**Background**

Builders of automated laboratories for cement works need a floor-mounted, six-axis robot arm. It carries sample cups between mills, presses and analysers that stand all round it. They buy the arm with its sample gripper, build it into their own cells and run it from their own control cabinet.

**Goals**

- Reach 2,013 mm from the turning axis to the wrist centre; existing cell layouts use this figure.
- Serve a full circle, with no dead sector.
- Carry 20 kg, tool included, with the load's centre on the tool axis, up to 80 mm ahead of the tool face.
- Turn at 150°/s or more on the three main axes and 350°/s on the wrist axes. Bend the wrist at least 120° either way.
- Repeat a position within ±0.1 mm.
- Grip cups of 40 to 45 mm, and keep hold if the air fails.

**Constraints**

- 600 arms a year.
- Arm mass up to 300 kg, without floor mounting and tooling.
- Floor footing within an 850 mm circle; cable plugs may project.
- Tool face to ISO 9409-1-40-4-M6; 200 V three-phase servo stages; M16 countersunk floor anchors.
- Cement dust: gears and electrical contacts must be closed in.
- If control is lost at full speed and load, each main axis must stop mechanically just past its range. Whatever takes the blow must be renewable without taking the arm apart.
- Works cost: €16,000 without the cabinet.
- The maker is a machine builder. No single forming tool may cost over €15,000. Its assembly shop has one hoist, so anything over 30 kg needs lifting points.

## Design

**What the load asks of each joint**

1. The worst static case is the arm stretched level with 20 kg, 180 mm beyond the wrist centre. The load weighs 196 N and hangs 2.03 m from the shoulder: 398 N m. The links add an estimated 700 N m.

| Axis | Static need, N m | Drive gives, rated / peak | Top speed |
|---|---|---|---|
| 1 turret | none | 550 / 1,500 | 197°/s |
| 2 shoulder | about 1,100 | 1,220 / 2,800 | 175°/s |
| 3 elbow | about 320 | 412 / 1,000 | 187°/s |
| 4 roll | about 37, wrist bent square | 70 / 140 | 400°/s |
| 5 bend | about 37 | 39.4 / 96 | 400°/s |
| 6 flange | none, load on its axis | 21 / 44 | 600°/s |

Axis 1 has only inertia to move, about 218 kg m² stretched. Its peak torque gives 1,500 / 218 = 6.9 rad/s², so it reaches full speed in half a second at best.

**Where the length and the motors go**

2. The shoulder stands 160 mm ahead of axis 1. The lower arm is 980 mm long, and the forearm 860 mm with a 150 mm offset: 160 + 980 + √(860² + 150²) = 2,013 mm.

3. Motor 3 sits at the elbow. A parallel link would let it sit at the shoulder and save axis 2 about 7 × 9.81 × 0.98 = 67 N m. Reducer 2 can carry that, so the link's rods, bearings and swept room are not worth their cost.

4. Motors 5 and 6 lie across the wrist fork. Motors at the elbow would need nested shafts with their own bearings through axis 4; as it is, only cables pass its 36 mm bore. Two 1.1 kg motors further out cost axis 2 only about 15 N m.

5. Axes 1 to 3 have cycloidal reducers with their own main bearings. On axis 2, 9.5 N m × 161 × 0.8 = 1,224 N m, which matches the reducer's 1,225. Axes 4 to 6 use belts and strain wave units, for low backlash in little room. A mitre pair at the wrist centre takes drive 6 round the bend. To serve the cost aim, axes 1 and 3 have the same type of 1.2 kW motor, and axes 5 and 6 the same type of 200 W one.

**A full circle that still has an end**

6. A fixed lug would block a sector: a 40 mm sleeved pin and a 24 mm lug at 200 mm radius take up 64 / 200 rad = 18°. Instead, the turret's pin pushes over a lever that swings 52° either way and then lies on a steel plate in a lug of the base, 2° past ±180°.

7. The stretched arm, with its rotor and gears, brings about 1.5 kJ. The pin is meant to bend: 35 mm of normalised S355 has a plastic modulus of 35³ / 6 = 7,146 mm³. At 345 MPa that gives 2.5 kN m, which takes 1.5 kJ in 35°. Strain hardening should shorten this to about 20°, still to be tested. With axis 1 at −52° the pin drops out into a niche of the base.

8. Axes 2 and 3 stop on screwed polyurethane buffers, sized for an estimated 1,035 J and 245 J.

**Iron below, aluminium above**

9. Base and turret are ductile iron. Struck bare, the base's lugs may see about 480 MPa at their outer corners in a crash, which would crack grey iron and make ductile iron yield. So 8 mm striking plates are screwed to them, let in to keep the stop angles. If the pin hardens to 2.5 × 35 / 20 = 4.4 kN m, it pushes on the lever, 63 mm below its root, with 70 kN. That puts 70,000 / (25 × 26) = 108 MPa on the iron behind a plate, on average. As the pin bends, it slides toward the lever's tip, so the iron at the plate's outer end bears more; whether it yields there is still to be tested. All other castings are A356. An iron lower arm with the same walls would weigh about 36 kg more. That brings the arm to 304 kg, and axis 2 past its rating by adding 36 × 9.81 × 0.49 = 173 N m.

10. The lower arm hangs on 16 M10 screws at 48 kN each. Friction holds 16 × 48 × 0.15 × 0.068 = 7.8 kN m against a peak of 2.8. In a crash, though, most of the buffers' 135 kN also crosses this joint, against 16 × 48 × 0.15 = 115 kN of friction; what its 4 mm pilot must bear is still to be worked out. Hardened 25 mm washers keep the pressure on the aluminium near 120 MPa.

11. Three M20 bolts on a 490 mm circle hold the base to a 680 mm plate. In normal work a 3,000 N m tilt over 0.367 m puts 8 kN on one bolt. A crash on axis 2, with 135 kN at 0.148 m, tilts the base with about 20 kN m and puts 54 kN on it. The floor anchors must be worked out for that tilt.

**A wrist that folds back**

12. The fork's gap ends 73 mm behind axis 5, and reducer 6's flange, with its screw heads, sweeps 70 mm. This allows ±140° with about 3 mm to spare.

**Cables and hoses**

13. Two bundles lie in a free turn in the base and rise through a lined tube in axis 1. They then run in conduits outside the lower arm. An inside route would need hollow reducers at axes 2 and 3; outside is cheaper and open to service. Motor wires and encoder cables have separate conduits.

14. Rubber gaskets, sponge under the sheet covers, cable seals and glands are to keep dust out of the electrical rooms.

**Making**

- Sand-cast ductile iron: base, turret. Patterns should stay within the tool limit, as dies for parts this large would not. Shapes need draft and stock on machined faces.
- Sand-cast A356-T6: lower arm, elbow housing, roll drum, forearm tube, wrist fork, wrist body.
- Sand-cast A356: connector box, cable hood, board case, rear cover, and two wrist covers from one pattern.
- Milled: bulkhead, motor saddle, conduit clamps, gripper mount and fingers in 6061; stop lever and striking plates in 42CrMo4.
- Turned: cable tube, stop pin, wrist shafts, journal and generator spacers in steel; tool flange in 303; bearing cap and spacer in 6061; tube and roll liners in acetal.
- Hobbed, case-hardened, bores ground: centre gear and pinion, 16MnCr5.
- Plasma- or laser-cut, some bent: floor plate, panel, cable shelf, anchor, lid, plug tray, motor plates, valve and lamp brackets, nameplates, gripper sole, acetal base tray.
- Die-cut: gaskets and cable seals.
- Welded, then drilled in line: gripper beam, 304.
- Etched and populated: encoder board.
- Bought: motors with brakes and absolute encoders, reducers, belts, pulleys, mitre gears, bearings, seals, buffers, connectors, valves, gripper.

**Assembly and service**

1. Fit reducers 1 and 2, their motors and the stop pin to the turret.
2. Fit the striking plates and the lever to the base, lower the turret on by two slings and bolt it from below. Add board case, cable tube, liner, tray and connector box.
3. Lift both by three eye bolts onto the floor plate's pins.
4. Sling on the lower arm and then the elbow with its drives; add the roll drum.
5. Mount the bench-built forearm and wrist, with their harness inside; fit the wrist motors and belts.
6. Add lamp and valve bracket. Draw in the arm's other harnesses and connect them all; the plugs of encoders 1 and 2 pass through the board case's lid, which is closed before they are plugged in. Brush a sealing coat over the earth contacts on the lower arm and, before the cable hood goes on, on the turret. Set the encoders with gauge pins in reamed holes, then close the wrist covers.
7. Add beam, gripper and hose.

**Check against the brief**

- Reach: met, 2,013 mm. Full circle: met, ±180°.
- 20 kg at 80 mm: to be tested. On estimated link weights the drives should hold it statically, with about 10 % in hand on axis 2 and 6 % on axis 5. The gripper holds a cup 567 mm ahead of the tool face. There axis 5 bears only 39.4 / (9.81 × 0.667) = 6 kg, less the gripper's share. Links and gripper must be weighed to settle these margins and the heaviest cup.
- Speed: geared for 175°/s or more and 400°/s or more; to be tested under load. Motors 1 to 3 give rated torque only up to 2,000 rpm, and axis 2 needs 4,700 rpm at top speed. At 150°/s it has only about 1,220 × 2,000 / 4,025 = 606 N m to last, against 1,100 stretched, so its peak torque at speed and its heating must be worked out.
- Wrist bend: met, ±140° for the 120° asked.
- Repeatability: to be tested.
- Cups: met, 37 to 47 mm for 40 to 45. Grip without air: a 45 N spring; its hold on the heaviest cup must be worked out, and is to be tested.
- Arm mass: met, 268 of 300 kg. Footing: met, 730 of 850 mm over the connector box.
- Tool face: met, four M6 on 40 mm round a 25 mm recess. 200 V supply: met, all motors are 200 V types. M16 anchors: the floor plate takes six; their hold in a crash is still to be worked out.
- Dust: to be tested. The gripper's racks lie open between its jaws, so it needs a cover there or a sealed type. The bolted earth contacts on the lower arm and under the cable hood, whose mouths are open, would lie bare, so each has a sealing coat brushed over its screw and ring.
- Crash stops: to be tested. Some lug and anvil corners may yield, and the blow exceeds the reducers' peak rating. After a crash, inspect them and reset the axes. The reducers' share of the blow must be worked out against their makers' limits for emergency stops.
- Renewal: met for pin, buffers, stop lever and striking plates; a badly bent pin must first be sawn off. The lever's hub reaches 6 mm under the turret's rim, where it could rise only 3 of the 10 mm that free its spigot. So the rim has a notch, through which the lever lifts out with axis 1 at 140°. Missed for the cast anvils and the buffers' lugs. Plates would not spare these, as their faces bear at most 135,000 / (52 × 62) = 42 MPa; they need roots stout enough not to yield, which must be worked out.
- Lifting points: met for base, turret, lower arm and elbow (M12 threads) and floor plate (M20). From the thread at its shoulder alone the turret would hang an estimated 17° askew, so a second sling levels it from a thread in the deck, which the board case then covers. The elbow with its drives comes to an estimated 30 kg, to be weighed; its thread stands over its estimated centre of mass, 60 mm ahead of axis 3. The finished arm is to hang from the base's two threads and the turret's; its balance must be worked out.
- Cost, tool limit and 600 arms a year: not costed or planned; piece prices, patterns and shop hours must be worked out before release. Shared motors, outside conduits and sand patterns serve them.
- Cable life: to be tested. Axis 1 twists its bundles by about 140 and 160° a metre. With axis 5 at its end and axis 6 a whole turn round, the gripper's conduit winds tightly on the beam, so programs must avoid that corner. This stays open until the conduit and its holders are reworked or the buyer agrees to the limit.

**Still open**

The model that follows doesn't have the stouter roots of the anvils and the buffers' lugs yet, nor the cover or sealed type for the gripper's racks. These and all the sums left open above must be done before its release.

design.py (build123d, millimetres) builds the pieces and their assembly, and ends with product, the parts list, where each made piece names the folder of its shop programs. Its other words: bodies: what moves as one, the first standing still; joins: how the copies of a body hold; joints: a tree, each at 0 in the pose drawn; stops: copies that meet at the end of a range; couples: gears, screws, belts and cables; order: each copy with the way it comes from, and how far; show: about six seconds of the product at work; stands: false if it is held, hung or bolted down; mounted: what a wall, door or bench holds; yearly: how many are made in a year; spec: the ratings, loads, sizes and flows of such a product; drives: what moves each axis; tools: tool points with their payload; harnesses: wires and cables with their ends, holds and runs, cut to length. Part 1 of 5:

FILE: design.py
"""Six-axis laboratory robot: 2013 mm reach, 20 kg payload, with valve bracket, hose package and sample gripper."""

import math
from functools import cache
from typing import NamedTuple

from build123d import *


def facing(way, x=0, y=0, z=0):
    """The plane through a point that looks along "+x", "-y" and so on."""
    normal = [float(way[0] + "1") * (way[1] == axis) for axis in "xyz"]
    return Plane((x, y, z), x_dir=(0, 1, 0) if way[1] == "x" else (1, 0, 0), z_dir=normal)


def polar(radius, angle):
    return radius * math.cos(math.radians(angle)), radius * math.sin(math.radians(angle))


def ring(diameter, count, start=0):
    return [polar(diameter / 2, start + 360 * k / count) for k in range(count)]


def grid(xs, ys):
    return [(x, y) for x in xs for y in ys]


def mirrored(points):
    """The points of a face, seen from its other side."""
    return [(x, -y) for x, y in points]


class Screws(NamedTuple):
    """Like screws at points of the joint face `on`, which looks toward their heads; `grip` is the thickness they clamp, with a captive washer's."""

    m: int
    length: float
    grip: float
    points: list = [(0, 0)]
    on: Plane = Plane.XY
    standard: str = "ISO4762"
    washer: tuple = ()

    def at(self, on):
        return self._replace(on=on)

    @property
    def thread_depth(self):
        return math.ceil(self.length - self.grip + 2 * THREADS[self.m].pitch)

    @property
    def drill_depth(self):
        return self.thread_depth + math.ceil(2 * THREADS[self.m].pitch)


class Thread(NamedTuple):
    pitch: float
    drill: float
    clearance: float
    counterbore: float
    head: float
    key: float


THREADS = {
    3: Thread(0.5, 2.5, 3.4, 6.5, 5.5, 2.5), 4: Thread(0.7, 3.3, 4.5, 8, 7, 3), 5: Thread(0.8, 4.2, 5.5, 10, 8.5, 4),
    6: Thread(1, 5, 6.6, 11, 10, 5), 8: Thread(1.25, 6.8, 9, 15, 13, 6), 10: Thread(1.5, 8.5, 11, 18, 16, 8),
    12: Thread(1.75, 10.2, 13.5, 20, 18, 10), 16: Thread(2, 14, 17.5, 26, 24, 14), 20: Thread(2.5, 17.5, 22, 40, 30, 17),
}
LOCK_NUTS = {4: (7, 3.2, 5), 5: (8, 4.7, 6.2)}  # ISO 10511: across, hexagon's height, height
BUTTON_HEADS = {3: (5.7, 1.65, 2), 4: (7.6, 2.2, 2.5), 5: (9.5, 2.75, 3), 6: (10.5, 3.3, 4)}  # ISO 7380: across, high, key
LEAD_IN = 0.5  # chamfer on seats, spigots and shaft ends
SEAL_LEAD = (1.1, 3)  # 20 degrees where an O-ring, a seal or a large bearing enters: wide, deep
RELIEF = (15, 5)  # where screw holes meet the joint face of a large casting: across, deep
SLIP, PRESS = 0.04, 0.02  # a spigot is so much under its H7 seat; a large bearing's seat, or the hole that holds a dowel, so much too tight
N6, K5, K6, G6, M6 = -0.01, 0.005, 0.012, -0.015, 0.01  # ISO 286: bearing seats and shafts, and dowels
TOOTHED_WASHER = (6.4, 11, 0.7)  # DIN 6798 A, at every earth point
EYE_BOLT = Screws(12, 20.5, 0)  # DIN 580, screwed in for lifting only
DRAFT = 1.5
GASKET, GASKET_GAP = 1, 0.85  # as cut and as squeezed
SPONGE, SPONGE_GAP = 2, 1.2  # the soft gaskets under the sheet covers: as cut and as squeezed; the covers' screws are set in threadlocker

# ---------------------------------------------------------------- axes
SHOULDER_X, SHOULDER_Z = 160, 520
ARM_LENGTH = 980
ELBOW_OFFSET = 150
FOREARM_LENGTH = 860
FLANGE_X = 100
# Zero: turret toward the base's front, lower arm upright, forearm parallel to it, wrist straight.
# Axis 2 ends at 95 back, where the lower arm comes within 35 of the cable hood.
LIMITS = {"A1": (-180, 180), "A2": (-95, 155), "A3": (-138, 175), "A4": (-200, 200), "A5": (-140, 140), "A6": (-360, 360)}
POSE = {"A1": -75, "A2": -37, "A3": 129, "A4": 0, "A5": -8, "A6": 0}

# ---------------------------------------------------------------- bought drives


class Frame(NamedTuple):
    """A servo motor's frame size."""

    square: float
    spigot: float
    pilot: float
    circle: float
    screw: int
    flange: float
    brake: float
    encoder: float
    shaft: float
    shoulder: float
    reach: float
    key: tuple
    end_screw: int


LARGE = Frame(square=130, spigot=110, pilot=6, circle=145, screw=8, flange=12, brake=42, encoder=36, shaft=22, shoulder=10, reach=48, key=(6, 28), end_screw=6)
SMALL = Frame(square=60, spigot=50, pilot=3, circle=70, screw=5, flange=7, brake=28, encoder=28, shaft=14, shoulder=5, reach=28, key=(5, 16), end_screw=5)
STATOR_2000, STATOR_1200, STATOR_400, STATOR_200 = 138, 82, 57, 40  # lengths by watts
SOCKET_RISE, SOCKET_REACH = 20, 22  # the large motors' angled sockets
SMALL_SOCKET, SMALL_SOCKET_AT = (14, 10, 16), (4, 22)  # winding and brake on one side of the cap, the encoder on the other


class Cycloid(NamedTuple):
    """A cycloidal reducer with main bearings; lengths run from its output face."""

    flange: float
    body: float
    carrier: float
    front: float
    seat: float
    length: float
    bore: float


CYCLOID_1 = Cycloid(flange=250, body=199, carrier=176, front=26, seat=46, length=72, bore=70)
CYCLOID_2 = Cycloid(flange=221, body=186, carrier=160, front=28, seat=52, length=80, bore=20)
CYCLOID_3 = Cycloid(flange=159, body=133, carrier=118, front=20, seat=40, length=65, bore=20)
O_RING, O_RING_AT, O_RING_GROOVE = 3, 12, (2.4, 4)  # cord; past the seat; groove depth and width
THIN_RING, THIN_GROOVE = 2, (1.6, 2.5)  # the O-rings under the large motors and on the cable tube
RATIOS = {"A1": 36.75, "A2": 161, "A3": 141, "A4": 50, "A5": 80, "A6": 50}
# Grease goes in at one side of each cycloidal reducer, through its cranks and discs, and out at the other side
CARRIER_PORT, CARRIER_PORTS = 8, {CYCLOID_1: polar(70, 45), CYCLOID_2: (-34, 0), CYCLOID_3: (-17, 0)}  # in the output faces
PORT_SEAT = (14, THIN_GROOVE[0])  # for the O-ring round each port: across, deep
GREASE_PLUG, SMALL_GREASE_PLUG = (10, 1, 8), (5, 0.8, 5)  # DIN 906 and ISO 4026: thread, pitch, length


class Wave(NamedTuple):
    """A strain wave unit with a crossed roller output bearing."""

    flange: float
    body: float
    output: float
    cup: float


WAVE_5, WAVE_6 = Wave(93, 72, 56, 50), Wave(79, 63, 48, 42)  # their flanges are bedded in liquid gasket
WAVE_LENGTH, WAVE_FLANGE, WAVE_OUTPUT, WAVE_HUB = 38, 10, 14, 16
ROLL_FLANGE, ROLL_FLANGE_T, ROLL_BODY, ROLL_DEPTH = 147, 11, 115, 32.5  # hollow unit of size 32
ROLL_OUTPUT, ROLL_OUTPUT_AT, ROLL_BORE, ROLL_SHAFT, ROLL_INPUT, ROLL_INPUT_AT = 97, 25, 36, 44, 54, -39.5
B_698, B_6900, B_6808, B_6816 = (8, 19, 6), (10, 22, 6), (40, 52, 7), (80, 100, 10)  # ball bearings: bore, outside, width

BELT_PITCH, BELT_WIDTH, BELT_BACK, BELT_LAND, BELT_TOOTH = 3, 9, 0.8, 0.38, 1.15  # HTD 3M
PULLEY_TEETH, ROLL_PULLEY_TEETH, BEND_PULLEY_TEETH, PULLEY_WIDTH, PULLEY_RIM, PULLEY_RECESS = 40, 64, 44, 13, 2, 4.5
ROLL_SPAN, BEND_SPAN, TURN_SPAN = 65, 121.5, 186  # belts of 288, 369 and 492
BELT_AT = 26.5  # the belt's middle before its motor's face


class Stop(NamedTuple):
    """A crash pin that stands `free` out of the face `on`, in a polyurethane sleeve, and is met just past the end of the range."""

    on: Plane
    pin: float
    length: float
    free: float
    sleeve: float
    spot_face: float

    @property
    def depth(self):
        return self.length - self.free


class Buffers(NamedTuple):
    """Two polyurethane blocks on steel plates, screwed to the radial faces of a lug on the lower arm; they meet an anvil cast on the next link.

    `x`: the joint along the arm. `angles`: of the two faces. `sweep`: how far they have turned in the next link when they touch.
    `radii`, `lug`: how far the blocks and the lug reach. `top`: the lug's y. `cutter`: the end mill of the seats.
    """

    x: float
    angles: tuple
    sweep: tuple
    radii: tuple
    lug: tuple
    top: float
    high: float
    long: float
    screws: Screws
    cutter: float
    hardness: str

    @property
    def wide(self):
        return self.radii[1] - self.radii[0]

    @property
    def seats(self):
        middle, ways = sum(self.radii) / 2, [polar(1, angle) for angle in self.angles]
        return [Plane((self.x + middle * x, self.top - self.high / 2, middle * z), (x, 0, z), (-side * z, 0, side * x)) for side, (x, z) in zip((-1, 1), ways)]


class PinHole(NamedTuple):
    """A reamed hole below the face `on`."""

    on: Plane
    diameter: float
    depth: float


# ---------------------------------------------------------------- floor plate and base; the base's front is +y
PLATE_D, PLATE_T = 680, 25  # thickness
FOOT_ANGLES = (90, 210, 330)
FOOT_R, FOOT_HALF, FOOT_TOP, FOOT_PAD = 280, 56, 62, 6
BASE_DRUM = [(0, FOOT_PAD), (212, FOOT_PAD), (208, 172, 28), (140, 192, 8), (138, 230, 4), (0, 230)]
BASE_WELL = [(0, 184), (98, 184), (99, 171, 3), (128, 171, 4), (130, 240), (0, 240)]
BASE_ROOM = [(0, -5), (199, -5), (195, 160, 18), (147, 174, 5), (141, 148, 6), (0, 148)]
BASE_RIB, RIB_T, RIB_ANGLES = [(134, 170), (192, 170), (188, 200, 8), (134, 224)], 12, [*range(-30, 31, 20), *range(70, 211, 20)]
# With axis 1 at -52 degrees its stop pin drops out into a niche, which also holds reducer 1's drain plug
NICHE_ANGLE, NICHE_R, NICHE_WIDTH, NICHE_FLOOR, NICHE_WALL = 45, 155, 50, 148, 12
BASE_DRAIN = (Plane((*polar(NICHE_R + 2, NICHE_ANGLE), NICHE_FLOOR + 12), (0, 0, 1), polar(1, NICHE_ANGLE)), 87)  # mouth, depth
GUSSET, GUSSET_T = [(180, 50), (266, 50), (264, 66, 5), (196, 180, 10), (180, 180)], 14
NECK_Y, NECK_FRONT = -220, -140
NECK_SECTION = [(-152, FOOT_PAD), (152, FOOT_PAD), (148, 184, 12), (122, 211, 12), (-122, 211, 12), (-148, 184, 12)]
TUNNEL = [(-105, 50, 15), (105, 50, 15), (105, 140, 15), (-105, 140, 15)]
CARRIER_Z, CEILING_Z, CEILING_D, BASE_PILOT = 176, 151, 168, 5
FLOOR_BOLTS = [polar(side * 310, angle) for side in (-1, 1) for angle in (-50, 0, 50)]  # clear of feet and connector box
FLOOR_HOLE, FLOOR_SINK = 17.5, 34  # for the building's countersunk M16 anchors
BASE_BOLTS = Screws(20, 80, 60, [polar(245, a) for a in FOOT_ANGLES])
BASE_DOWELS, BASE_DOWEL = [polar(260, FOOT_ANGLES[0] + 6.5), polar(260, FOOT_ANGLES[1] + 6.5)], (12, 36)
PIN_NOSE, PIN_LAND, PIN_SINK = (2, 8), 3.5, 15  # one locating pin is round, one a diamond; their taper, the diamond's land, the holes' mouths
BASE_EYES, EYE_BOSS = EYE_BOLT._replace(points=[polar(178, a) for a in (-10, 190)], on=Plane.XY.offset(208)), 30  # with the turret's, three slings lift the robot
CARRIER_1_SCREWS = Screws(12, 45, CARRIER_Z - CEILING_Z, ring(140, 12), facing("-z", z=CARRIER_Z))
CARRIER_DOWEL, CARRIER_DOWELS = (10, 20), {CYCLOID_1: [polar(70, 15)], CYCLOID_2: [(-56, 0)], CYCLOID_3: [(30, 0)]}  # they clock the links to the carriers
TUBE_BORE, TUBE_FLANGE, TUBE_LENGTH, TUBE_RING_AT, TUBE_NOSE = 60, 100, 149, 45, (2, 6)
TUBE_SCREWS = Screws(5, 16, 5, ring(86, 4, 45), facing("-z", z=CEILING_Z))
# The bundles of axis 1 glide on plastic: a bell-mouthed liner in the tube, and a tray that shuts the base
GUIDE_BORE, GUIDE_FLANGE_T, GUIDE_MOUTHS, GUIDE_LENGTH = 54, 10, (8, 2), 158
GUIDE_SCREWS = Screws(4, 10, 5.5, ring(86, 2), facing("-z"))
TRAY_D, TRAY_T, TRAY_DRAIN, TRAY_SEAT, RIM_Z = 425, 4, 8, 428, 9
TRAY_SCREWS = Screws(5, 12, TRAY_T, ring(411, 6), facing("-z", z=RIM_Z), "ISO7380")
RATING_PLATE, RATING_PLATE_AT = (110, 74, 0.5), (177, 108)  # on the drum: along it, high, thick; angle and height
# The stop lever swings aside, so that the turret can pass 180 degrees either way, until it lies flat on a striking plate in one of two lugs of the base,
# which is of ductile iron for this blow. It turns on its own spigot, and the shoulder screw only holds it down; its hub is low, to pass under the deck
STOP_R, STOP_ANGLE = 200, 7  # where the turret carries its stop pin; the lever lies opposite
LEVER_R, LEVER_Z, LEVER_SWING = 154, 213, 52
LEVER_ON = Plane((*polar(LEVER_R, STOP_ANGLE - 90), LEVER_Z), polar(1, STOP_ANGLE), (0, 0, 1))
LEVER_LENGTH, LEVER_WIDTH, LEVER_T, LEVER_HUB, LEVER_HUB_T, LEVER_STEP = 85, 24, 27, 28, 18, 12
LEVER_PIVOT, LEVER_SPIGOT, LEVER_PLAY, LEVER_WEB, LEVER_FLOAT, LEVER_BORE = 25, 10, 0.06, 9, 0.2, 12.5
LEVER_SHOULDER, LEVER_HEAD = (12, 20), (18, 9, 6)  # ISO 7379: across, long; across, high, key
LEVER_SEAT = LEVER_SHOULDER[1] - LEVER_WEB - LEVER_FLOAT
LEVER_SCREW = Screws(10, LEVER_SHOULDER[1] + 16, LEVER_SHOULDER[1], on=LEVER_ON.offset(-LEVER_SEAT), standard="ISO7379")
LEVER_PAD, LEVER_ROOM, LEVER_LUGS_SPAN = (80, 76, 8, 0, -20), LEVER_HUB + 6, 170  # the pad: wide, long, radius, x, y
LEVER_LUGS = [(126, 178), (178, 178), (176, 240, 3), (150, 240, 3), (149, 230, 3), (126, 230)]  # their section about axis 1
STRIKER, STRIKER_AT = (25, 26, 8), 30.5  # the striking plates: long, high, thick; their middle along the lever
STRIKER_SCREW = Screws(6, 16, 4, standard="ISO7380")
STRIKER_SEATS = [Plane(LEVER_ON.location * Rot(0, 0, side * LEVER_SWING) * facing(to, side * (LEVER_WIDTH / 2 + STRIKER[2]), -STRIKER_AT, STRIKER[1] / 2).location)
                 for side, to in ((1, "-x"), (-1, "+x"))]

BOX_DEPTH, BOX_WALL, BOX_FLOOR = 106, 6, 8  # the connector box; its x and y are the base's x and z
BOX_SLOPE, BOX_EAVE = 60, 180
BOX_SCREWS = Screws(6, 20, BOX_FLOOR + GASKET_GAP, grid((-122, 122), (56, 134)), facing("-y", y=NECK_Y))
BOND_SCREW = Screws(6, 12, TOOTHED_WASHER[2], [(80, 156)], BOX_SCREWS.on)  # earths the base on its bare iron, in a notch of box and gasket
BOX_WINDOW = [*TUNNEL[:2], (105, 170, 12), (62, 170, 12), (62, 140, 8), TUNNEL[3]]
PANEL_T, PANEL_HALF, PANEL_FOOT, PANEL_LOW, PANEL_SHOULDER, PANEL_LIP, PANEL_LIP_HALF = 4, 146, 150, 8, 12, 50, 122
PANEL_SCREWS = Screws(5, 14, PANEL_T + SPONGE_GAP, grid((-136, 136), (20, 95, 164)), facing("+z", z=BOX_DEPTH))
HOOD_SOCKETS, HOOD_CUTOUT, HOOD_FLANGE, HOOD = [(-80, 56), (20, 56), (-72, 134)], (60, 35), (93, 44), (94, 60, 62)  # heavy-duty connectors, size 10 B
HOOD_HOLES = Screws(4, 8, 4, grid((-41.5, 41.5), (-16, 16)))
HOOD_SCREWS = HOOD_HOLES._replace(points=[(x + u, y + v) for x, y in HOOD_SOCKETS for u, v in HOOD_HOLES.points], on=facing("+z", z=PANEL_T))
HOOD_COLLAR, HOOD_SEAT, HOOD_INSERT = (70, 40), 16, 20
HOOD_GLAND, HOOD_GLAND_LENGTH = Plane((0, -4, HOOD[2] - 2), (1, 0, 0), (0, *polar(1, 115))), 22
FITTING_THREAD, USER_PLUG, AIR_FITTING = 14, [(26, 4), (23, 16), (28, 44), (20, 62)], [(19, 5), (13, 20)]
USER_SOCKET, AIR_INLET, EARTH_STUD = (90, 58), (120, 58), (104, 26)
EARTH_SCREW = Screws(6, 16, TOOTHED_WASHER[2], on=facing("-z", *EARTH_STUD))
BLANK_PLUGS, BLANK_HOLE = grid((20, 62, 104), (112, 148)), 16
BATTERY, BATTERY_AT = (56, 28, 18), (12, 156)
BATTERY_SCREWS = Screws(4, 10, 3, grid((-35, 35), (0,)), facing("+z", *BATTERY_AT, BOX_FLOOR))
EARTH_BAR, EARTH_WAYS, EARTH_PITCH, EARTH_HOLE = (64, 8, 10), 8, 5.5, (3.5, 4)  # a terminal for each earth wire; their holes: across, height
EARTH_BAR_SCREWS = Screws(4, 16, EARTH_BAR[2], grid((-27, 27), (0,)), facing("+z", -78, 152, BOX_FLOOR))
SHELF_T, SHELF_HALF, SHELF_LOW, SHELF_Y, SHELF_REACH = 5, 55, 25, 60, 60  # the cable shelf in the tunnel
SHELF_SCREWS = Screws(5, 12, SHELF_T, grid((-35, 35), (34,)), facing("+z", z=BOX_FLOOR))
TUNNEL_SEAL_Z, TUNNEL_SEAL_T, TUNNEL_SEAL_RISE = -13, 10, 2  # it shuts the box off from the base; its holes lie so far above the clips

# ---------------------------------------------------------------- turret; x forward, y to the left
CASE_Z, DECK_Z, DECK_EDGE = CARRIER_Z + CYCLOID_1.seat, 305, 32
DECK_D, DECK_FLANGE, DECK_UNDERSIDE = 292, 252, 234
DECK_PLATE = [(0, -144), (-126, -138, 50), (-182, -44, 20), (-184, -6, 4), (-238, 0), (-235, 132, 10), (0, 134)]
DECK_FACED = [(-300, -190), (108, -190), (DECK_EDGE, -56, 26), (DECK_EDGE, 210), (-300, 210)]
MOTOR_PAD = [(-116, 0), (26, 0), (23, 180, 20), (-113, 180, 20)]
PINION_CASE, PINION_CASE_Z = [(-92, 0), (2, 0), (-1, 156, 40), (-89, 156, 40)], 241  # it passes over the stop lever
BOSS_R, BRACKET_Y = 126, (-14, 66)
BRACKET_FOOT = [(42, 285), (120, 285), (120, 245), (150, 245), (172, 300, 10), (245, 300, 14)]
BRACKET_POCKET = [(60, 322, 12), (160, 322, 12), (160, 410, 12), (58, 410, 12)]  # it ends before the stop pin's seat
GEAR_MODULE, GEAR_TEETH, PINION_TEETH, BACKLASH = 2, 92, 28, 0.08
GEAR_Z, GEAR_WIDTH, GEAR_BORE, PINION_WIDTH, PINION_HUB = 258, 14, 88, 18, 38
MOTOR_1_ANGLE = 112
MOTOR_1_AT = polar(GEAR_MODULE * (GEAR_TEETH + PINION_TEETH) / 2, MOTOR_1_ANGLE)
SUN_BEARING_Z, SEAL_Z, TUBE_SEAL = 276, 288, (70, 90, 10)
DECK_BORES = [(CYCLOID_1.body, 28), (194, 53), (B_6816[1], SUN_BEARING_Z + B_6816[2] - CASE_Z), (TUBE_SEAL[1], SEAL_Z + TUBE_SEAL[2] - CASE_Z), (74, 79), (TUBE_BORE + 2, 90)]  # across, deep
MOTOR_SEAT = [(LARGE.spigot + 2 * THIN_GROOVE[1], THIN_GROOVE[0]), (LARGE.spigot, 7)]
PINION_BORES = [*MOTOR_SEAT, (68, 52), (32, 61)]
OUTPUT_2_Y, MOTOR_2_Y = -70, 70
MOTOR_2_BOSS, SHOULDER_SEAT = 172, 30
SHOULDER_ROOM = [(0, 20), (78, 20), (77, 64, 8), (28, 64, 4), (28, 95), (0, 95)]
CASE_1_SCREWS = Screws(10, 35, CYCLOID_1.seat - CYCLOID_1.front, ring(233, 14, 180 / 14 - MOTOR_1_ANGLE), facing("-z", z=CASE_Z))
SUN_D, SUN_DEPTH, INPUT_HUB = 84, 22, 40
PINION_SCREW, INPUT_2_SCREW, INPUT_3_SCREW = (Screws(6, length, grip, on=Plane.XY.offset(LARGE.reach)) for length, grip in ((16, 3), (60, 48), (45, 32)))
GEAR_SCREWS = Screws(6, 14, 7, ring(108, 8), facing("+z", z=GEAR_Z))
LARGE_MOTOR_SCREWS = Screws(8, 25, LARGE.flange, ring(LARGE.circle, 4, 45), facing("-z"))
MOTOR_1_FACE = facing("+z", *MOTOR_1_AT, DECK_Z)
MOTOR_2_FACE = facing("+y", SHOULDER_X, MOTOR_2_Y, SHOULDER_Z)
CASE_2_SCREWS = Screws(10, 40, CYCLOID_2.seat - CYCLOID_2.front, ring(204, 16), facing("-y", SHOULDER_X, OUTPUT_2_Y + CYCLOID_2.seat, SHOULDER_Z))
# The pin stops the stretched arm from full speed with 20 kg by bending, and is renewed after such a crash
STOP_1 = Stop(facing("-z", *polar(STOP_R, STOP_ANGLE), 303), pin=35, length=150, free=88, sleeve=40, spot_face=44)
PULLER_THREAD = Screws(8, 12, 0, on=Plane.XY.offset(STOP_1.length))
STOP_GROOVE, STOP_SCREW = (STOP_1.pin - 4, 12, 17), (6, 25, 4)  # the pin slides in, and a dog-point screw holds it: floor, from, to; thread, length, point
STOP_SCREW_FACE = facing("+y", STOP_1.on.origin.X, BRACKET_Y[1], STOP_1.on.origin.Z + STOP_1.depth - sum(STOP_GROOVE[1:]) / 2)
STOP_THREAD, STOP_WALL = Screws(*STOP_SCREW[:2], 0, on=STOP_SCREW_FACE), BRACKET_Y[1] - STOP_1.on.origin.Y - STOP_1.pin / 2
TOP_LUG, TOP_LUG_Z, TOP_LUG_Y = (64, 50), 661, (-7, 58)
TURRET_EYE = EYE_BOLT.at(facing("+z", SHOULDER_X, 16, TOP_LUG_Z))
DECK_EYE = EYE_BOLT.at(facing("+z", -126, 40, DECK_Z))  # it levels the turret on a second sling; the board case covers it later
LEVER_WAY = facing("+z", *polar(LEVER_R, STOP_ANGLE + 40), DECK_Z)  # a notch in the rim, through which the stop lever lifts out with axis 1 at 140 degrees
RIM_RECESS, RIM_RECESS_Y = (30, 18, 3, 57, 270), -122  # wide, high, radius, x, z
TURRET_GREASE = [(facing("-y", 0, -146, 264), 52), (facing("-x", -146, 0, 264), 52),
                 (facing("+z", SHOULDER_X, 40, TOP_LUG_Z - 1), 66), (Plane((271, 30, 433), (0, 1, 0), (5, 0, -1)), 87)]  # mouth, depth

CLAMP, CONDUIT_D, CONDUIT_PITCH = (84, 36, 17), 24, 27  # half a conduit clamp: across, along, high
CLAMP_SCREWS = Screws(6, 45, 2 * CLAMP[2], grid((-33, 33), (0,)))
DECK_CLAMP = Plane(Pos(4, -104, DECK_Z) * Rot(0, 0, 30))
# The anchor's upright leg reaches over the cable tube and carries a cushioned clip on each side
ANCHOR_T, ANCHOR_FOOT, ANCHOR_LEG, ANCHOR_X, ANCHOR_BOLT_X = 3, 16, 14, (-78, -38, -10), -16  # x of its rear end, the foot's end and the leg's end
ANCHOR_BOLT_Z = 2 * ANCHOR_T + ANCHOR_LEG / 2
ANCHOR_SCREWS = Screws(5, 10, ANCHOR_T, [(-54, -14), (-70, -14)], facing("+z", z=DECK_Z))  # outside the seats of seal and bearing
TURRET_EARTH_SCREW = Screws(6, 10, TOOTHED_WASHER[2], on=facing("+z", -94, -6, DECK_Z))  # under the hood
DOME = [(31, 44, 32), (-50, 44, 40), (-182, -38, 36), (-124, -134, 44), (-86, -134, 40), (31, -66, 34)]
DOME_HEIGHT, DOME_DRAFT, DOME_ROUND, DOME_WALL = 58, 4, 26, 4
DOME_SCREWS = Screws(5, 50, 42, [(-58, 24), (-146, -62), (-96, -116)])
DOME_MOUTHS = [((-8, -84), 30, 54, 33), ((-128, -8), 30, 24, 38), ((-62, -116), 0, 26, 26), ((22, 36), -45, 24, 34)]  # place, angle, width, height

CASE_LEFT, CASE_RIGHT, CASE_TOP = -230, -114, 680  # the board case, in the turret's x and z
CASE_Y, CASE_DEPTH, CASE_WALL, CASE_SOLE, CASE_BANDS = 128, 118, 5, 14, (352, 646)
CASE_PANEL, CASE_COLUMN = (372, 626, 8, -24), (6.5, 8.5)  # the raised panel: low, high, radius, inset; radii of the lid screws' columns
CASE_BLANKS = Screws(4, 6, 0, grid((-198, -146), (382, 660)), Plane.XY.offset(CASE_DEPTH + 2), "ISO7380")  # they shut the spare threads for equipment
CASE_SCREWS = Screws(6, 25, 13, grid((-204, -170), (-48, -108)), facing("-z", z=DECK_Z))
CASE_LID_T, LID_HOLE, LID_BUSH_BORE, LID_BUSH = 3, 28, 7.5, facing("-z", -176, 366, -SPONGE_GAP)  # the encoders' plugs pass the hole, and a split bush shuts it
CASE_LID_SCREWS = Screws(4, 12, CASE_LID_T + SPONGE_GAP, grid((-222, -122), (-316, -500, -670)), facing("-z"))
BOARD, BOARD_AT, BOARD_RISE = (76, 180, 1.6), (-172, 560), 18
BOARD_SCREWS = Screws(3, 8, BOARD[2], grid((-32, 32), (-84, 66)), facing("-z", *BOARD_AT, CASE_DEPTH - BOARD_RISE))
CASE_INLET, CASE_BUSH = facing("+z", -142, 335, CASE_DEPTH + 2), (20, 10, 7)  # the bush: seat, hole, length
CASE_GLAND, GLAND_THREAD, GLAND, DATA_CONDUIT = facing("+z", -200, 335, CASE_DEPTH + 2), 20, [(24, 5), (20, 16)], 14

# ---------------------------------------------------------------- lower arm; x toward the elbow, z toward its back
ARM_RADII, ARM_INNER, ARM_PARTING, ARM_OUTER, ARM_WALL = (105, 82), -94, -118, -170, 11
OUTPUT_3_Y, HUB_PILOT = -94, 4
GROOVE_2, GROOVE_3 = (53, 83, -108), (30, 60, -124)  # the screws' grooves: inner and outer radius, floor
WASHER_2, WASHER_3, WASHER_ROOM = (25, 4), (21, 4), 3  # sizes of DIN 7349: they spread the preloads of 48 and 30 kN to 120 and 105 MPa on the casting
CARRIER_2_SCREWS = Screws(10, 60, OUTPUT_2_Y - GROOVE_2[2] + WASHER_2[1], ring(136, 16, 11.25), facing("-y", y=OUTPUT_2_Y), washer=WASHER_2)
CARRIER_3_SCREWS = Screws(8, 50, OUTPUT_3_Y - GROOVE_3[2] + WASHER_3[1], ring(90, 12, 15), facing("-y", ARM_LENGTH, OUTPUT_3_Y), washer=WASHER_3)
ARM_HUBS = {"shoulder": (CARRIER_2_SCREWS, CYCLOID_2), "elbow": (CARRIER_3_SCREWS, CYCLOID_3)}
ARM_PAD_Y = -180
ARM_CLAMPS = [Plane(facing("-y", x, ARM_PAD_Y, z).location * Rot(0, 0, turn)) for x, z, turn in ((150, 8, 90), (835, 4, 45))]
ARM_BOSSES = Screws(8, 8, 0, [(228, -58), (450, -54), (692, -48), (228, 58), (450, 54)], facing("-y", y=ARM_OUTER - 6))  # spare threads for equipment
SMALL_BOSSES = Screws(6, 10, TOOTHED_WASHER[2], [(196, -40), (775, -38)], ARM_BOSSES.on)
ARM_EARTH_SCREW = SMALL_BOSSES._replace(points=SMALL_BOSSES.points[:1])
LIFTING_THREAD = Screws(12, 16, 0, on=facing("-y", ARM_LENGTH, ARM_OUTER + 7))  # for the lower arm alone
ARM_LUG = [(250, -90), (330, -90), (322, -106, 4), (262, -109, 4)]
ARM_GREASE = [(facing("-y", screws.on.origin.X + CARRIER_PORTS[size][0], LIFTING_THREAD.on.origin.Y), screws.on.origin.Y - LIFTING_THREAD.on.origin.Y) for screws, size in ARM_HUBS.values()]
# The buffers stop the arm from full speed with 20 kg, rotor and fall included, before it meets anything else; they are renewed after such a crash.
# Axis 2: 1035 J in 6 degrees (15.5 mm), 135 kN at the peak. Axis 3: 245 J in 4.75 degrees (13 mm), 43 kN
BUFFERS = {
    2: Buffers(0, (3, 33), (89 - LIMITS["A2"][1], 91 - LIMITS["A2"][0]), (122, 174), (122, 174), -25, 62, 44, Screws(6, 14, 4, grid((-14, 14), (0,))), 20, "60 Shore D"),
    3: Buffers(ARM_LENGTH, (180, 190), (LIMITS["A3"][0] - 0.5, LIMITS["A3"][1] + 0.5), (132, 188), (122, 204), -88, 22, 29, Screws(5, 10, 3, grid((-8, 12), (0,))), 12, "95 Shore A"),
}
LUG_STOCK, ANVIL_MARGIN, ANVIL_HEEL = 4, 3, 20  # round a lug's root; an anvil beyond its buffers, and behind each face on axis 2
ANVIL_WAY = (126, 199, -114)  # the elbow's anvil runs in this groove in the arm's inner face: radii, floor

# ---------------------------------------------------------------- elbow; x along the forearm, z up
ELBOW_REAR, ELBOW_FRONT, ELBOW_HALF, ELBOW_WALL, ELBOW_PARTING = -85, 204, 76, 8, -58
ELBOW_SECTION = [(-ELBOW_HALF, 68, 18), (ELBOW_HALF, 71, 18), (ELBOW_HALF, 263, 18), (-ELBOW_HALF, 266, 18)]
ELBOW_MOUTH = [(-65, 80, 42), (65, 81, 42), (65, 253, 42), (-65, 254, 42)]
ELBOW_CORNERS = grid((-60, 60), (85, 249))
LOBE_R, MOTOR_3_Y = 94, 12
MOTOR_3_TOP, ELBOW_SEAT = LARGE.square / 2 + 1, 27
ELBOW_WEB = [(40, -70), (120, 14, 20), (200, 14, 12), (200, 80), (40, 80)]
ELBOW_ROOM = [(0, 20), (55, 20), (54, 46, 6), (26, 46, 4), (26, 72), (0, 72)]
ELBOW_RECESS = (44, 54, 6, 170, 219)  # in the right side: long, high, radius, x, z
SERIAL_PLATE = (22, 40, 0.5)  # in that recess
CASE_3_SCREWS = Screws(6, 30, CYCLOID_3.seat - CYCLOID_3.front, ring(146, 16), facing("-y", y=OUTPUT_3_Y + CYCLOID_3.seat))
MOTOR_3_FACE = facing("+y", y=MOTOR_3_Y)
ELBOW_CLAMP = facing("+y", 150, -40, 36)
ELBOW_EYE, ELBOW_LUG = EYE_BOLT.at(facing("+z", 60, 0, 292)), (38, 42)  # over the centre of mass of the elbow with its drives; the lug: wide, high
ELBOW_INLET = (150, -22, 60, 30)  # x, y, length and width
INLET_SEAL_Z, INLET_SEAL_T, INLET_HOLES, SLIT = 69, 10, (8.5, 13.5), 0.2
TOP_GLANDS = {name: (line, facing("+z", -45, y, 262)) for name, line, y in (("Air", 6, -6), ("Valve", 4.2, 20), ("Lamp", 3, 46))}  # one for each line
GLAND_SEAT = 22
MOTOR_GLAND, ENCODER_GLAND, SMALL_GLAND_THREAD, SMALL_GLAND = facing("+y", 150, ELBOW_HALF, 124), facing("+y", 116, ELBOW_HALF, 146), 12, [(16, 4), (14, 18)]
ELBOW_GREASE = [(facing("-z", 0, -17, -88), 36), (facing("-x", -88, -17, 0), 36)]
# The wrist's two plug pairs are tied down on a tray, at both ends of each
PLUG_TRAY_T, PLUG_TRAY_HALF, PLUG_TRAY_FLANGE, PLUG_TRAY_REACH, PLUG_TRAY_Z = 3, 50, 22, 78, 92
PLUGS_X, PLUGS_Y, PLUG_RISE, TIE_X, TIE_SPAN, TIE_HOLE = 10, {"motor": 32, "encoder": 0}, 4.5, 42, 14, 5
PLUG_TRAY_FACE = facing("+y", PLUGS_X, ELBOW_HALF - ELBOW_WALL - PLUG_TRAY_T, PLUG_TRAY_Z + PLUG_TRAY_T)
PLUG_TRAY_SCREWS = Screws(5, 12, ELBOW_WALL, grid((-34, 34), (-13,)), PLUG_TRAY_FACE.offset(PLUG_TRAY_T))
ELBOW_BAR_SCREWS = EARTH_BAR_SCREWS.at(Plane((20, ELBOW_HALF - ELBOW_WALL, 160), (0, 0, 1), (0, -1, 0)))  # the second earth bar lies on the bare casting
REAR_DEPTH, REAR_ARCH, REAR_ROUND, REAR_WALL = 42, 330, 13, 4
REAR_SCREWS = Screws(6, 25, 15, [(y, -z) for y, z in ELBOW_CORNERS], facing("-x", ELBOW_REAR))
BULKHEAD_T = 18
BULKHEAD_SCREWS = Screws(8, 25, 9, ELBOW_CORNERS, facing("+x", ELBOW_FRONT))
BULKHEAD_DOWELS, DOWEL = [(-68, 232), (68, 102)], (6, 16)
ROLL_X = ELBOW_FRONT + BULKHEAD_T
ROLL_SCREWS = Screws(5, 25, ROLL_FLANGE_T, ring(132, 12, 15))
ROLL_PULLEY_SCREWS = Screws(4, 18, 14, ring(45, 6), facing("-z", z=ROLL_INPUT_AT))
# Motor 4 stands on an aluminium arch, which leads its heat into the bulkhead
SADDLE_T, SADDLE_OUTSIDE, SADDLE_INSIDE = 50, [(35, 199), (60, 199), (60, 248, 37)], [(27, 240, 20), (27, 205)]  # its thickness and its left half
SADDLE_SCREWS = Screws(5, 50, 42, grid((0,), (-51, 51)), Plane((0, ELBOW_OFFSET + ROLL_SPAN, 0), (0, 1, 0), (0, 0, -1)))
TIP_ROOM, TIP_ROOMS = (10, 1.5), [polar(SMALL.circle / 2, angle) for angle in (-45, 45)]  # for the tips of the motor's screws
MOTOR_PLATE_T, MOTOR_SLIDE = 5, 3
MOTOR_PLATE = [(x * side, y * side, 3) for side in (1, -1) for x, y in ((30.5, -31), (30.5, 31), (17, 48), (-17, 48))]
PLATE_SCREWS = Screws(4, 12, MOTOR_PLATE_T, grid((-9, 9), (-41, 41)))
SMALL_MOTOR_SCREWS = Screws(5, 12, SMALL.flange, ring(SMALL.circle, 4, 45), facing("-z"))

VALVE_T, VALVE_Y, VALVE_SHELF_Z, VALVE_SHELF = 3, -79, 352, 130
VALVE_BRACKET = [(-128, 346), (-128, 336), (-75, 240, 10), (-75, 116, 6), (35, 116, 10), (130, 170, 10), (130, 245, 10), (85, 336), (85, 346)]
BRACKET_SCREWS = Screws(6, 12, VALVE_T, [(-58, 135), (-58, 218), (112, 220)], facing("-y", y=VALVE_Y), "ISO7380")
TYPE_PLATE, TYPE_PLATE_AT = (76, 32, 1), (-68, 324)
TYPE_PLATE_SCREWS = Screws(3, 6, TYPE_PLATE[2], grid((-33, 33), (-11, 11)), facing("+z", *TYPE_PLATE_AT, VALVE_T), "ISO7380")
VALVES_AT, VALVE_HEAD, VALVE_BLOCK = (-55, -20), (56, 70, 58), (96, 70, 28)
VALVE_PORTS, VALVE_PORT = [(14, -26), (14, -9)], (9, 6)
VALVE_SCREWS = Screws(4, 16, 6, grid((-48, 88), (-41, 41)))
LAMP_T, LAMP_Z, LAMP_AT, LAMP = 5, 268, (186, 110), (26, 70)
LAMP_SCREWS = Screws(5, 14, LAMP_T, grid((LAMP_AT[0],), (10, 36)), facing("+z", z=LAMP_Z))

# ---------------------------------------------------------------- forearm; sizes run along axis 4 from the elbow
DRUM_REAR, DRUM_FRONT, DRUM_RADII, DRUM_WEB, DRUM_SEAT = ROLL_X + 2, 338, (79, 76), 12, 116
DRUM_FACE = ROLL_X + ROLL_OUTPUT_AT
DRUM_SCREWS = Screws(5, 20, DRUM_WEB, ring(72, 12), facing("+z", z=DRUM_FACE))
LINER_D, LINER_BORE, LINER_LENGTH, LINER_FLANGE = 34, 29, 99, 56
LINER_SCREWS = Screws(4, 10, 4, ring(46, 3), facing("+z", z=DRUM_FACE + DRUM_WEB), "ISO7380")
TUBE_FRONT, SPIGOT, FORK_SEAT, DRUM_PLAY = 615, 4, 76, 0.15
FOREARM = [(76, DRUM_FRONT), (76, 354, 14), (50, 376, 22), (45, 585, 60), (52, 604, 12), (52, TUBE_FRONT)]
FOREARM_ROOM = [(50, DRUM_FRONT - 10), (50, 352, 10), (42, 376, 20), (37.5, 550, 20), (31, 570, 10), (31, TUBE_FRONT + 10)]
FOREARM_SCREWS = Screws(6, 20, 8, ring(134, 8, 22.5), facing("+z", z=DRUM_FRONT))
DRUM_DOWEL, FORK_DOWEL = [(67, 0)], [(45, 0)]
BUSH, BUSH_AT = (68, 8.5, 10), 575  # outside, hole, thickness

# ---------------------------------------------------------------- wrist; sizes run from the wrist centre
FORK_REAR, FORK_HALF, FORK_GAP, FORK_NOSE = TUBE_FRONT - FOREARM_LENGTH, 52, 43, 67
FORK_SIDE = [(-228, 0), (-226, 59, 42), (-50, 70, 300)]  # upper half; the nose is round
CROTCH = [(-73, 0), (-73, 15, 8), (-93, 35, 6), (-112, 35), (-112, 51), (-150, 83)]  # the wrist swings back into it
FORK_ROOM = [(-118, 0), (-118, 48, 3), (-128, 55, 6), (-190, 52, 6), (-205, 48), (-205, 36), (-220, 31), (-220, 0)]
FORK_WINDOW, WINDOW_STOCK = (131, 62, 11, -153.5), 2  # milled for the motors: long, high, radius, x
FORK_SCREWS = Screws(6, 50, 38, grid((-16, 16), (-42, 42)), facing("+x", FORK_REAR))
ACCESS_D, ACCESS_X = 11, -112
FORK_EARTH_SCREW = Screws(6, 8, TOOTHED_WASHER[2], on=facing("-y", -182, -FORK_HALF, 41))  # under the cover
COVER_DEPTH, COVER_ROUND, COVER_WALL, COVER_DISC, COVER_RISE = 38, 14, 4, 46, 6
COVER_SCREWS = Screws(4, 35, 27, [(x, z * side) for x, z in ((-154, 54), (-60, 59), (40, 41)) for side in (-1, 1)])
BODY_R, BODY_HALF, BODY_NOSE, BODY_WEB, BODY_ROOM = 48, 40, 44, 6, 49.5  # it runs 3 from each cast cheek
OUTPUT_5_Y = -FORK_HALF + WAVE_LENGTH - WAVE_FLANGE
CAP_T = 5
CASE_5_SCREWS = Screws(5, 25, WAVE_FLANGE + CAP_T, ring(82, 8, 22.5), facing("-y", y=-FORK_HALF))
OUTPUT_5_SCREWS = Screws(5, 14, BODY_WEB, [polar(20, side * a) for a in (60, 90, 120, 150) for side in (-1, 1)], facing("+y", y=OUTPUT_5_Y))
JOURNAL_PILOT, JOURNAL_FLANGE = 54, 78
JOURNAL_SCREWS = Screws(5, 14, CAP_T, ring(66, 6, 30), facing("+y", y=FORK_HALF))
MITRE_MODULE, MITRE_TEETH, MITRE_FACE, MITRE_BACK = 1.5, 20, 6, 36
SHAFT_D, SHAFT_COLLAR, SHAFT_SEAT, SHAFT_KEY, PULLEY_Y = 10, 13, 10, (3, 8), 70
WAVE_SPRING = (17, 21.8, 0.3, 1.6)  # behind the cross shaft's floating bearing: bore, outside, thickness, fitted height
CASE_6_SCREWS = Screws(4, 18, WAVE_FLANGE, ring(71, 6, 30), facing("+x", BODY_NOSE))
OUTPUT_6_X = BODY_NOSE + WAVE_LENGTH
TOOL_SPIGOT, TOOL_RECESS, TOOL_DOWEL = 50, 25, (0, 20)  # ISO 9409-1-40-4-M6
FLANGE_SCREWS = Screws(4, 20, 13, [polar(18.5, a + side * 14.5) for a in (0, 180, 270) for side in (-1, 1)])
MOTOR_END_SCREW = Screws(5, 12, 1.7, standard="ISO7380")
SHAFT_END_SCREW = Screws(4, 10, 1.5, standard="ISO7380")

# ---------------------------------------------------------------- gripper; z runs out from the tool face, y is up
BEAM_FLANGE, BEAM_FLANGE_T, BEAM_TUBE, BEAM_LENGTH = 62, 10, (25, 3), 300
BEAM_NECK, BEAM_SPIGOT, BEAM_BORE = 12, 5, 14  # a neck keeps the weld away from the screws' seats
TOOL_SCREWS = Screws(6, 20, BEAM_FLANGE_T, ring(40, 4, 45))
MOUNT, MOUNT_TOP = (84, 64, 14), 74
GRIPPER, JAW_STROKE, JAW_X, JAW_SLIDE, JAW_GUIDE = (84, 46, 80), 10, 24, 38, 50
SWITCH_RAIL, SOLE_T = (44, 6, 54), 8
SOLE_SCREWS = Screws(4, 12, SOLE_T, grid((-26, 26), (12, 68)), facing("-y", y=-GRIPPER[1] / 2), "ISO7380")
GRIPPER_NAME = ("parallel gripper for fingers up to 200 long, crossed roller guides, air cylinder of bore 25 with rack and pinion, stroke 2 x 10, "
                "140 N, of which a closing spring keeps 45 N without air, with two jaw switches")
GRIPPER_SCREWS = Screws(5, 20, 8, grid((-34, 34), (-15, 15)), facing("-z"))
FINGER, FINGER_PIN, FINGER_PINS = (12, 22, 200), (6, 40), (160, 186)
VEE_WIDTH, VEE_ANGLE = 24, 120
VEE_AT, VEE_DEPTH = sum(FINGER_PINS) / 2, VEE_WIDTH / 2 / math.tan(math.radians(VEE_ANGLE / 2))
FINGER_SCREWS = Screws(5, 16, 6, [(0, 10), (0, 24)], facing("+x", JAW_X))
SLEEVE, SLEEVE_SEAT = (5.5, 8, 4.8), 2.5  # centring sleeves round the fingers' screws and two of the gripper's: bore, outside, length; their seats' depth
GRIPPER_SLEEVES = GRIPPER_SCREWS.points[::3]

# ---------------------------------------------------------------- mastering
# Each joint has a reamed hole in both its links, by which its encoder is set. One gauge pin passes both holes of axes 1, 2 and 5 at zero and
# of axis 3 at 90 degrees; a bridge with two pins enters those of axes 4 and 6 at zero
GAUGE, SMALL_GAUGE, GAUGE_BOSS = 8, 4, 22
ZERO_1, ZERO_2, ZERO_3, ZERO_5 = (138, -50), (131, 20), polar(104, -70), 43.5  # radius and angle in the turret; x and z in lower arm and elbow; radius

ZERO_HOLES = {
    "Base": [PinHole(facing("+z", *polar(ZERO_1[0], ZERO_1[1] + 90), BASE_DRUM[-1][1]), GAUGE, 16)],
    "Turret": [PinHole(facing("+z", *polar(*ZERO_1), DECK_Z + 5), GAUGE, 78), PinHole(facing("-y", SHOULDER_X - ZERO_2[1], TOP_LUG_Y[0], SHOULDER_Z + ZERO_2[0]), GAUGE, 68)],
    "Lower arm": [PinHole(facing("+y", ZERO_2[0], BUFFERS[2].top, ZERO_2[1]), GAUGE, 16), PinHole(facing("+y", ARM_LENGTH + ZERO_3[1], ARM_INNER, -ZERO_3[0]), GAUGE, 14)],
    "Elbow housing": [PinHole(facing("-y", ZERO_3[0], -ELBOW_HALF, ZERO_3[1]), GAUGE, 34)],
    "Bulkhead": [PinHole(facing("+y", 0, 265, BULKHEAD_T / 2), SMALL_GAUGE, 8)],
    "Roll drum": [PinHole(facing("+y", 0, DRUM_RADII[0], DRUM_FACE + DRUM_WEB / 2), SMALL_GAUGE, 8)],
    "Wrist fork": [PinHole(facing("+y", 0, FORK_HALF, ZERO_5), SMALL_GAUGE, 12)],
    "Wrist body": [PinHole(facing("+y", 0, BODY_HALF, ZERO_5), SMALL_GAUGE, 8), PinHole(facing("+z", z=BODY_R), SMALL_GAUGE, 8)],
    "Tool flange": [PinHole(facing("+y", 0, TOOL_SPIGOT / 2, 3.5), SMALL_GAUGE, 8)],
}

# ---------------------------------------------------------------- the links as they stand
BASE = Pos(0, 0, PLATE_T)
TURRET = BASE * Rot(0, 0, 90 + POSE["A1"])
ARM = TURRET * Pos(SHOULDER_X, 0, SHOULDER_Z) * Rot(0, POSE["A2"] - 90, 0)
ELBOW = ARM * Pos(ARM_LENGTH, 0, 0) * Rot(0, POSE["A3"], 0)
FORK = ELBOW * Pos(FOREARM_LENGTH, 0, ELBOW_OFFSET) * Rot(POSE["A4"], 0, 0)
WRIST = FORK * Rot(0, POSE["A5"], 0)
TOOL = WRIST * facing("+x", FLANGE_X).location * Rot(0, 0, POSE["A6"])

# P-clips: the bundle that each holds, and its screw's face in the frame of what carries it
CLIP_BAND, CLIP_WIDTH, TOOL_CONDUIT_D = 1.5, 12, 19
MAIN_BUNDLE, SUPPLY_BUNDLE, MOTOR_CONDUIT_D, ENCODER_CABLE = 13, 12, 16.5, 4
SHELF_CLIPS = [(MAIN_BUNDLE, Plane((-20, SHELF_Y, -40), (1, 0, 0), (0, 1, 0))), (SUPPLY_BUNDLE, Plane((44, SHELF_Y, -40), (-1, 0, 0), (0, 1, 0)))]
ANCHOR_CLIPS = [(bundle, Plane((ANCHOR_BOLT_X, side * ANCHOR_T / 2, DECK_Z + ANCHOR_BOLT_Z), (1, 0, 0), (0, side, 0))) for bundle, side in ((MAIN_BUNDLE, 1), (SUPPLY_BUNDLE, -1))]
SHOULDER_CLIP, SHOULDER_CLIP_SEAT = (MOTOR_CONDUIT_D, Plane((50, 112, DECK_Z), (-1, 0, 0), (0, 0, 1))), 44
RIM_CLIP = (DATA_CONDUIT, Plane((-154, -91, 296), (0, 0, 1), (DECK_PLATE[1][1] - DECK_PLATE[2][1], DECK_PLATE[2][0] - DECK_PLATE[1][0], 0)))
CASE_CLIP = (9, facing("-z", -189, 416, CASE_DEPTH - BOARD_RISE))
CLIP_SCREW = Screws(5, 8, 2)
CLIP_BOLT = CLIP_SCREW._replace(length=12)  # through sheet, with a lock nut
ANCHOR_BOLT = CLIP_SCREW._replace(length=16)  # through the anchor and both its clips
CLIP_POST, STUD = 60, 7
ROLL_CLIP = (9, Plane((-10, ELBOW_HALF - ELBOW_WALL - CLIP_POST, ELBOW_OFFSET + 13), (0, 0, -1), (0, -1, 0)))  # on a post, in line with axis 4
ELBOW_ACCESS = facing("-y", ROLL_CLIP[1].origin.X, -ELBOW_HALF, ROLL_CLIP[1].origin.Z)  # a straight key reaches the clip's screw
VALVE_CLIP = (TOOL_CONDUIT_D, Plane((70, 14, VALVE_SHELF_Z), (-1, 1, 0), (0, 0, 1)))
SIDE_CLIP = (TOOL_CONDUIT_D, Plane((166, ELBOW_HALF, 190), (1, 0, 0.5), (0, 1, 0)))
ELBOW_WALL_THREADS = [SIDE_CLIP[1], facing("+y", ROLL_CLIP[1].origin.X, ELBOW_HALF, ROLL_CLIP[1].origin.Z)]
# The gripper's conduit turns freely in its holders on wrist cover and gripper mount; a rib lies in a corrugation and holds it lengthwise.
HOLDER, HOLDER_RIB, HOLDER_SCREW = (TOOL_CONDUIT_D + 0.6, 16, 2.5), (TOOL_CONDUIT_D - 0.6, 1.2), Screws(5, 12, 5)  # bore, width, wall; bore, width
HOLDER_EYE = facing("+y", 17.5, 0, HOLDER[0] / 2 + HOLDER[2])
COVER_HOLDER = Plane((-125, 0, COVER_DEPTH + COVER_RISE - 1), (0, -1, 0), (0, 0, 1))
COVER_PLUG = (HOLDER_SCREW.m, THREADS[HOLDER_SCREW.m].pitch, 5)  # ISO 4026: it shuts the thread of the cover that has no holder
MOUNT_HOLDER = Plane((HOLDER_EYE.origin.X, MOUNT_TOP - 8, MOUNT[2]), (-1, 0, 0), (0, 0, 1))


# ================================================================ features
def outline(corners):
    """A face through corners (x, y), or (x, y, radius) where they are rounded."""
    turn = sum(a[0] * b[1] - a[1] * b[0] for a, b in zip(corners, [*corners[1:], corners[0]]))
    with BuildSketch() as face:
        Polygon(*[c[:2] for c in (corners if turn > 0 else corners[::-1])], align=None)
        for x, y, radius in (c for c in corners if len(c) == 3):
            fillet(face.vertices().sort_by_distance((x, y, 0))[0], radius)
    return face.sketch


def both_halves(upper):
    """The corners of an outline that is symmetric about x."""
    return [*upper, *[(x, -y, *radius) for x, y, *radius in upper[::-1] if y]]


def pad(width, height, radius, x=0, y=0):
    return outline([(x + u * width / 2, y + v * height / 2, radius)[:3 if radius else 2] for u, v in ((-1, -1), (1, -1), (1, 1), (-1, 1))])


def disc(diameter):
    with BuildSketch() as face:
        Circle(diameter / 2)
    return face.sketch


def inset(face, by):
    with BuildSketch() as smaller:
        add(face)
        offset(amount=-by)
    return smaller.sketch


def with_holes(face, screws):
    with BuildSketch() as pierced:
        add(face)
        with Locations(*screws.points):
            Circle(THREADS[screws.m].clearance / 2, mode=Mode.SUBTRACT)
    return pierced.sketch


def tangent(point, centre, radius, side):
    """Where a line from the point touches the circle."""
    dx, dy = point[0] - centre[0], point[1] - centre[1]
    x, y = polar(radius, math.degrees(math.atan2(dy, dx) + side * math.acos(radius / math.hypot(dx, dy))))
    return centre[0] + x, centre[1] + y


def slab(face, start, end, on=Plane.XY, draft=0, edge=0):
    """The face drawn out from start to end along the plane's normal, narrowing by the draft, its far edge rounded."""
    way = 1 if end > start else -1
    with BuildPart() as part:
        with BuildSketch(on.offset(start)) as sketch:
            add(face)
        for profile in sketch.sketch.faces():
            extrude(profile if way > 0 else -profile, amount=abs(end - start), taper=draft)
        if edge:
            fillet(part.faces().sort_by(Axis(on.origin, on.z_dir * way))[-1].edges(), edge)
    return part.part


def parted(plan, on=Plane.XY, reach=120):
    """A block that narrows both ways from a casting's parting plane."""
    return slab(plan, 0, reach, on, DRAFT) + slab(plan, 0, -reach, on, DRAFT)


def turned(corners, on=Plane.XY):
    """A solid of revolution about the plane's normal, through corners (radius, height)."""
    with BuildPart() as part:
        with BuildSketch(Plane(on.origin, on.x_dir, -on.y_dir)) as section:
            add(outline(corners))
        revolve(section.sketch, Axis(on.origin, on.z_dir))
    return part.part


def rod(diameter, start, end, on=Plane.XY):
    return turned([(0, start), (diameter / 2, start), (diameter / 2, end), (0, end)], on)


def boss(diameter, start, end, on=Plane.XY):
    """A round boss with draft; the diameter is that of its end."""
    return turned([(0, start), (diameter / 2 + abs(end - start) * math.tan(math.radians(2 * DRAFT)), start), (diameter / 2, end), (0, end)], on)


def stepped(start, steps, bore=0):
    """The section of a shaft from steps (diameter, end), with every outer corner chamfered."""
    corners, radii = [(bore / 2, start)], [0, *(d / 2 for d, _ in steps), 0]
    for k, (_, end) in enumerate(steps):
        before, r, after = radii[k:k + 3]
        corners += [(r - LEAD_IN, start), (r, start + LEAD_IN)] if r - before > LEAD_IN else [(r, start)]
        corners += [(r, end - LEAD_IN), (r - LEAD_IN, end)] if r - after > LEAD_IN else [(r, end)]
        start = end
    return [*corners, (bore / 2, start)]


def bored(steps, on):
    """A stepped bore below a face, from steps (diameter, depth), with a lead-in at its mouth."""
    mouth = steps[0][0] / 2 + LEAD_IN
    corners, top = [(0, 0), (mouth, 0)], LEAD_IN
    for diameter, depth in steps:
        corners += [(diameter / 2, -top), (diameter / 2, -depth)]
        top = depth
    return turned([*corners, (0, -top)], on)


def eased(diameter, on):
    """The long lead-in of a bore."""
    wide, deep = SEAL_LEAD
    return turned([(0, 0), (diameter / 2 + wide, 0), (diameter / 2, -deep), (0, -deep)], on)


def groove(floor, start, end):
    """Round a shaft, down to the floor's diameter."""
    return turned([(floor / 2, start), (floor, start), (floor, end), (floor / 2, end)])


def shifted(on, x, y):
    return Plane(on.from_local_coords((x, y, 0)), on.x_dir, on.z_dir)


def at_points(tool, points, on=Plane.XY):
    return [tool.moved(on.location * Pos(x, y)) for x, y in points]


def drill_point(diameter, depth):
    return [(diameter / 2, -depth), (0, -depth - 0.3 * diameter)]


def drilled(diameter, depth, points, on=Plane.XY):
    return at_points(turned([(0, 0), (diameter / 2, 0), *drill_point(diameter, depth)]), points, on)


def reamed(diameter, depth, points, on=Plane.XY):
    """Blind H7 holes; the drill runs 1 deeper than the reamer."""
    r = diameter / 2
    return at_points(turned([(0, 0), (r, 0), (r, -depth), (r - 0.1, -depth), *drill_point(diameter - 0.2, depth + 1)]), points, on)


def dowel_holes(size, points, on, tight=False):
    """For half a dowel: tight in the piece that keeps it, and H7 and 1 deeper in the other."""
    diameter, length = size
    return reamed(diameter - PRESS, length / 2, points, on) if tight else reamed(diameter, length / 2 + 1, points, on)


def zero_holes(piece):
    return [drilled(diameter, depth, [(0, 0)], on)[0] for on, diameter, depth in ZERO_HOLES[piece]]


def stop_seat(stop):
    """The spot face and the H7 bore."""
    return [rod(stop.spot_face, 0, 10, stop.on), bored([(stop.pin, stop.depth + 1)], stop.on)]


def tapped(screws, through=0):
    """The screws' threads below their joint face: blind, or through so much metal."""
    r, drill, depth = screws.m / 2, THREADS[screws.m].drill, screws.thread_depth
    hole = rod(screws.m, -through, 0) if through else turned([(0, 0), (r, 0), (r, -depth), (drill / 2, -depth), *drill_point(drill, screws.drill_depth)])
    return at_points(hole, screws.points, screws.on)


def cleared(screws, sunk=0):
    """The screws' clearance holes above their joint face, counterbored so far above the heads' seats."""
    size, grip = THREADS[screws.m], screws.grip
    head = [(size.counterbore / 2, grip), (size.counterbore / 2, grip + sunk)] if sunk else []
    return at_points(turned([(0, 0), (size.clearance / 2, 0), (size.clearance / 2, grip), *head, (0, grip + sunk)]), screws.points, screws.on)


def relieved(screws):
    return drilled(*RELIEF, mirrored(screws.points), -screws.on)


def grease_way(on, depth):
    thread, pitch, length = GREASE_PLUG
    return turned([(0, 2), (thread / 2, 2), (thread / 2, -length - 4), ((thread - pitch) / 2, -length - 4), *drill_point(thread - pitch, depth)], on)


def port_seat(on):
    return rod(PORT_SEAT[0], -PORT_SEAT[1], 0, on)


def sleeve_seats(points, on):
    return at_points(bored([(SLEEVE[1], SLEEVE_SEAT)], Plane.XY), points, on)


def anvil_outline(buffers, heel=0):
    """About its joint's axis; each face lies flat on a buffer as they touch."""
    sides = []
    for side, angle, sweep in zip((-1, 1), buffers.angles, buffers.sweep):
        inner, outer = buffers.radii[0] - ANVIL_MARGIN, buffers.radii[1] + ANVIL_MARGIN
        corners = [(inner, buffers.long), (outer, buffers.long), *[(outer, buffers.long + heel)] * bool(heel)]
        sides += [(*tuple(Vector(radius, side * ahead).rotate(Axis.Z, angle + sweep))[:2], 4) for radius, ahead in corners[::side]]
    return outline(sides)


def key_shape(key, height):
    """DIN 6885 A, along z, rising along x from 0."""
    with BuildPart() as part:
        with BuildSketch(Plane.YZ):
            SlotOverall(key[1], key[0], rotation=90)
        extrude(amount=height)
    return part.part


def key_place(shaft, key, middle):
    """A key sits 0.6 of its height deep in the shaft."""
    return Pos(shaft / 2 - 0.6 * key[0], 0, middle)
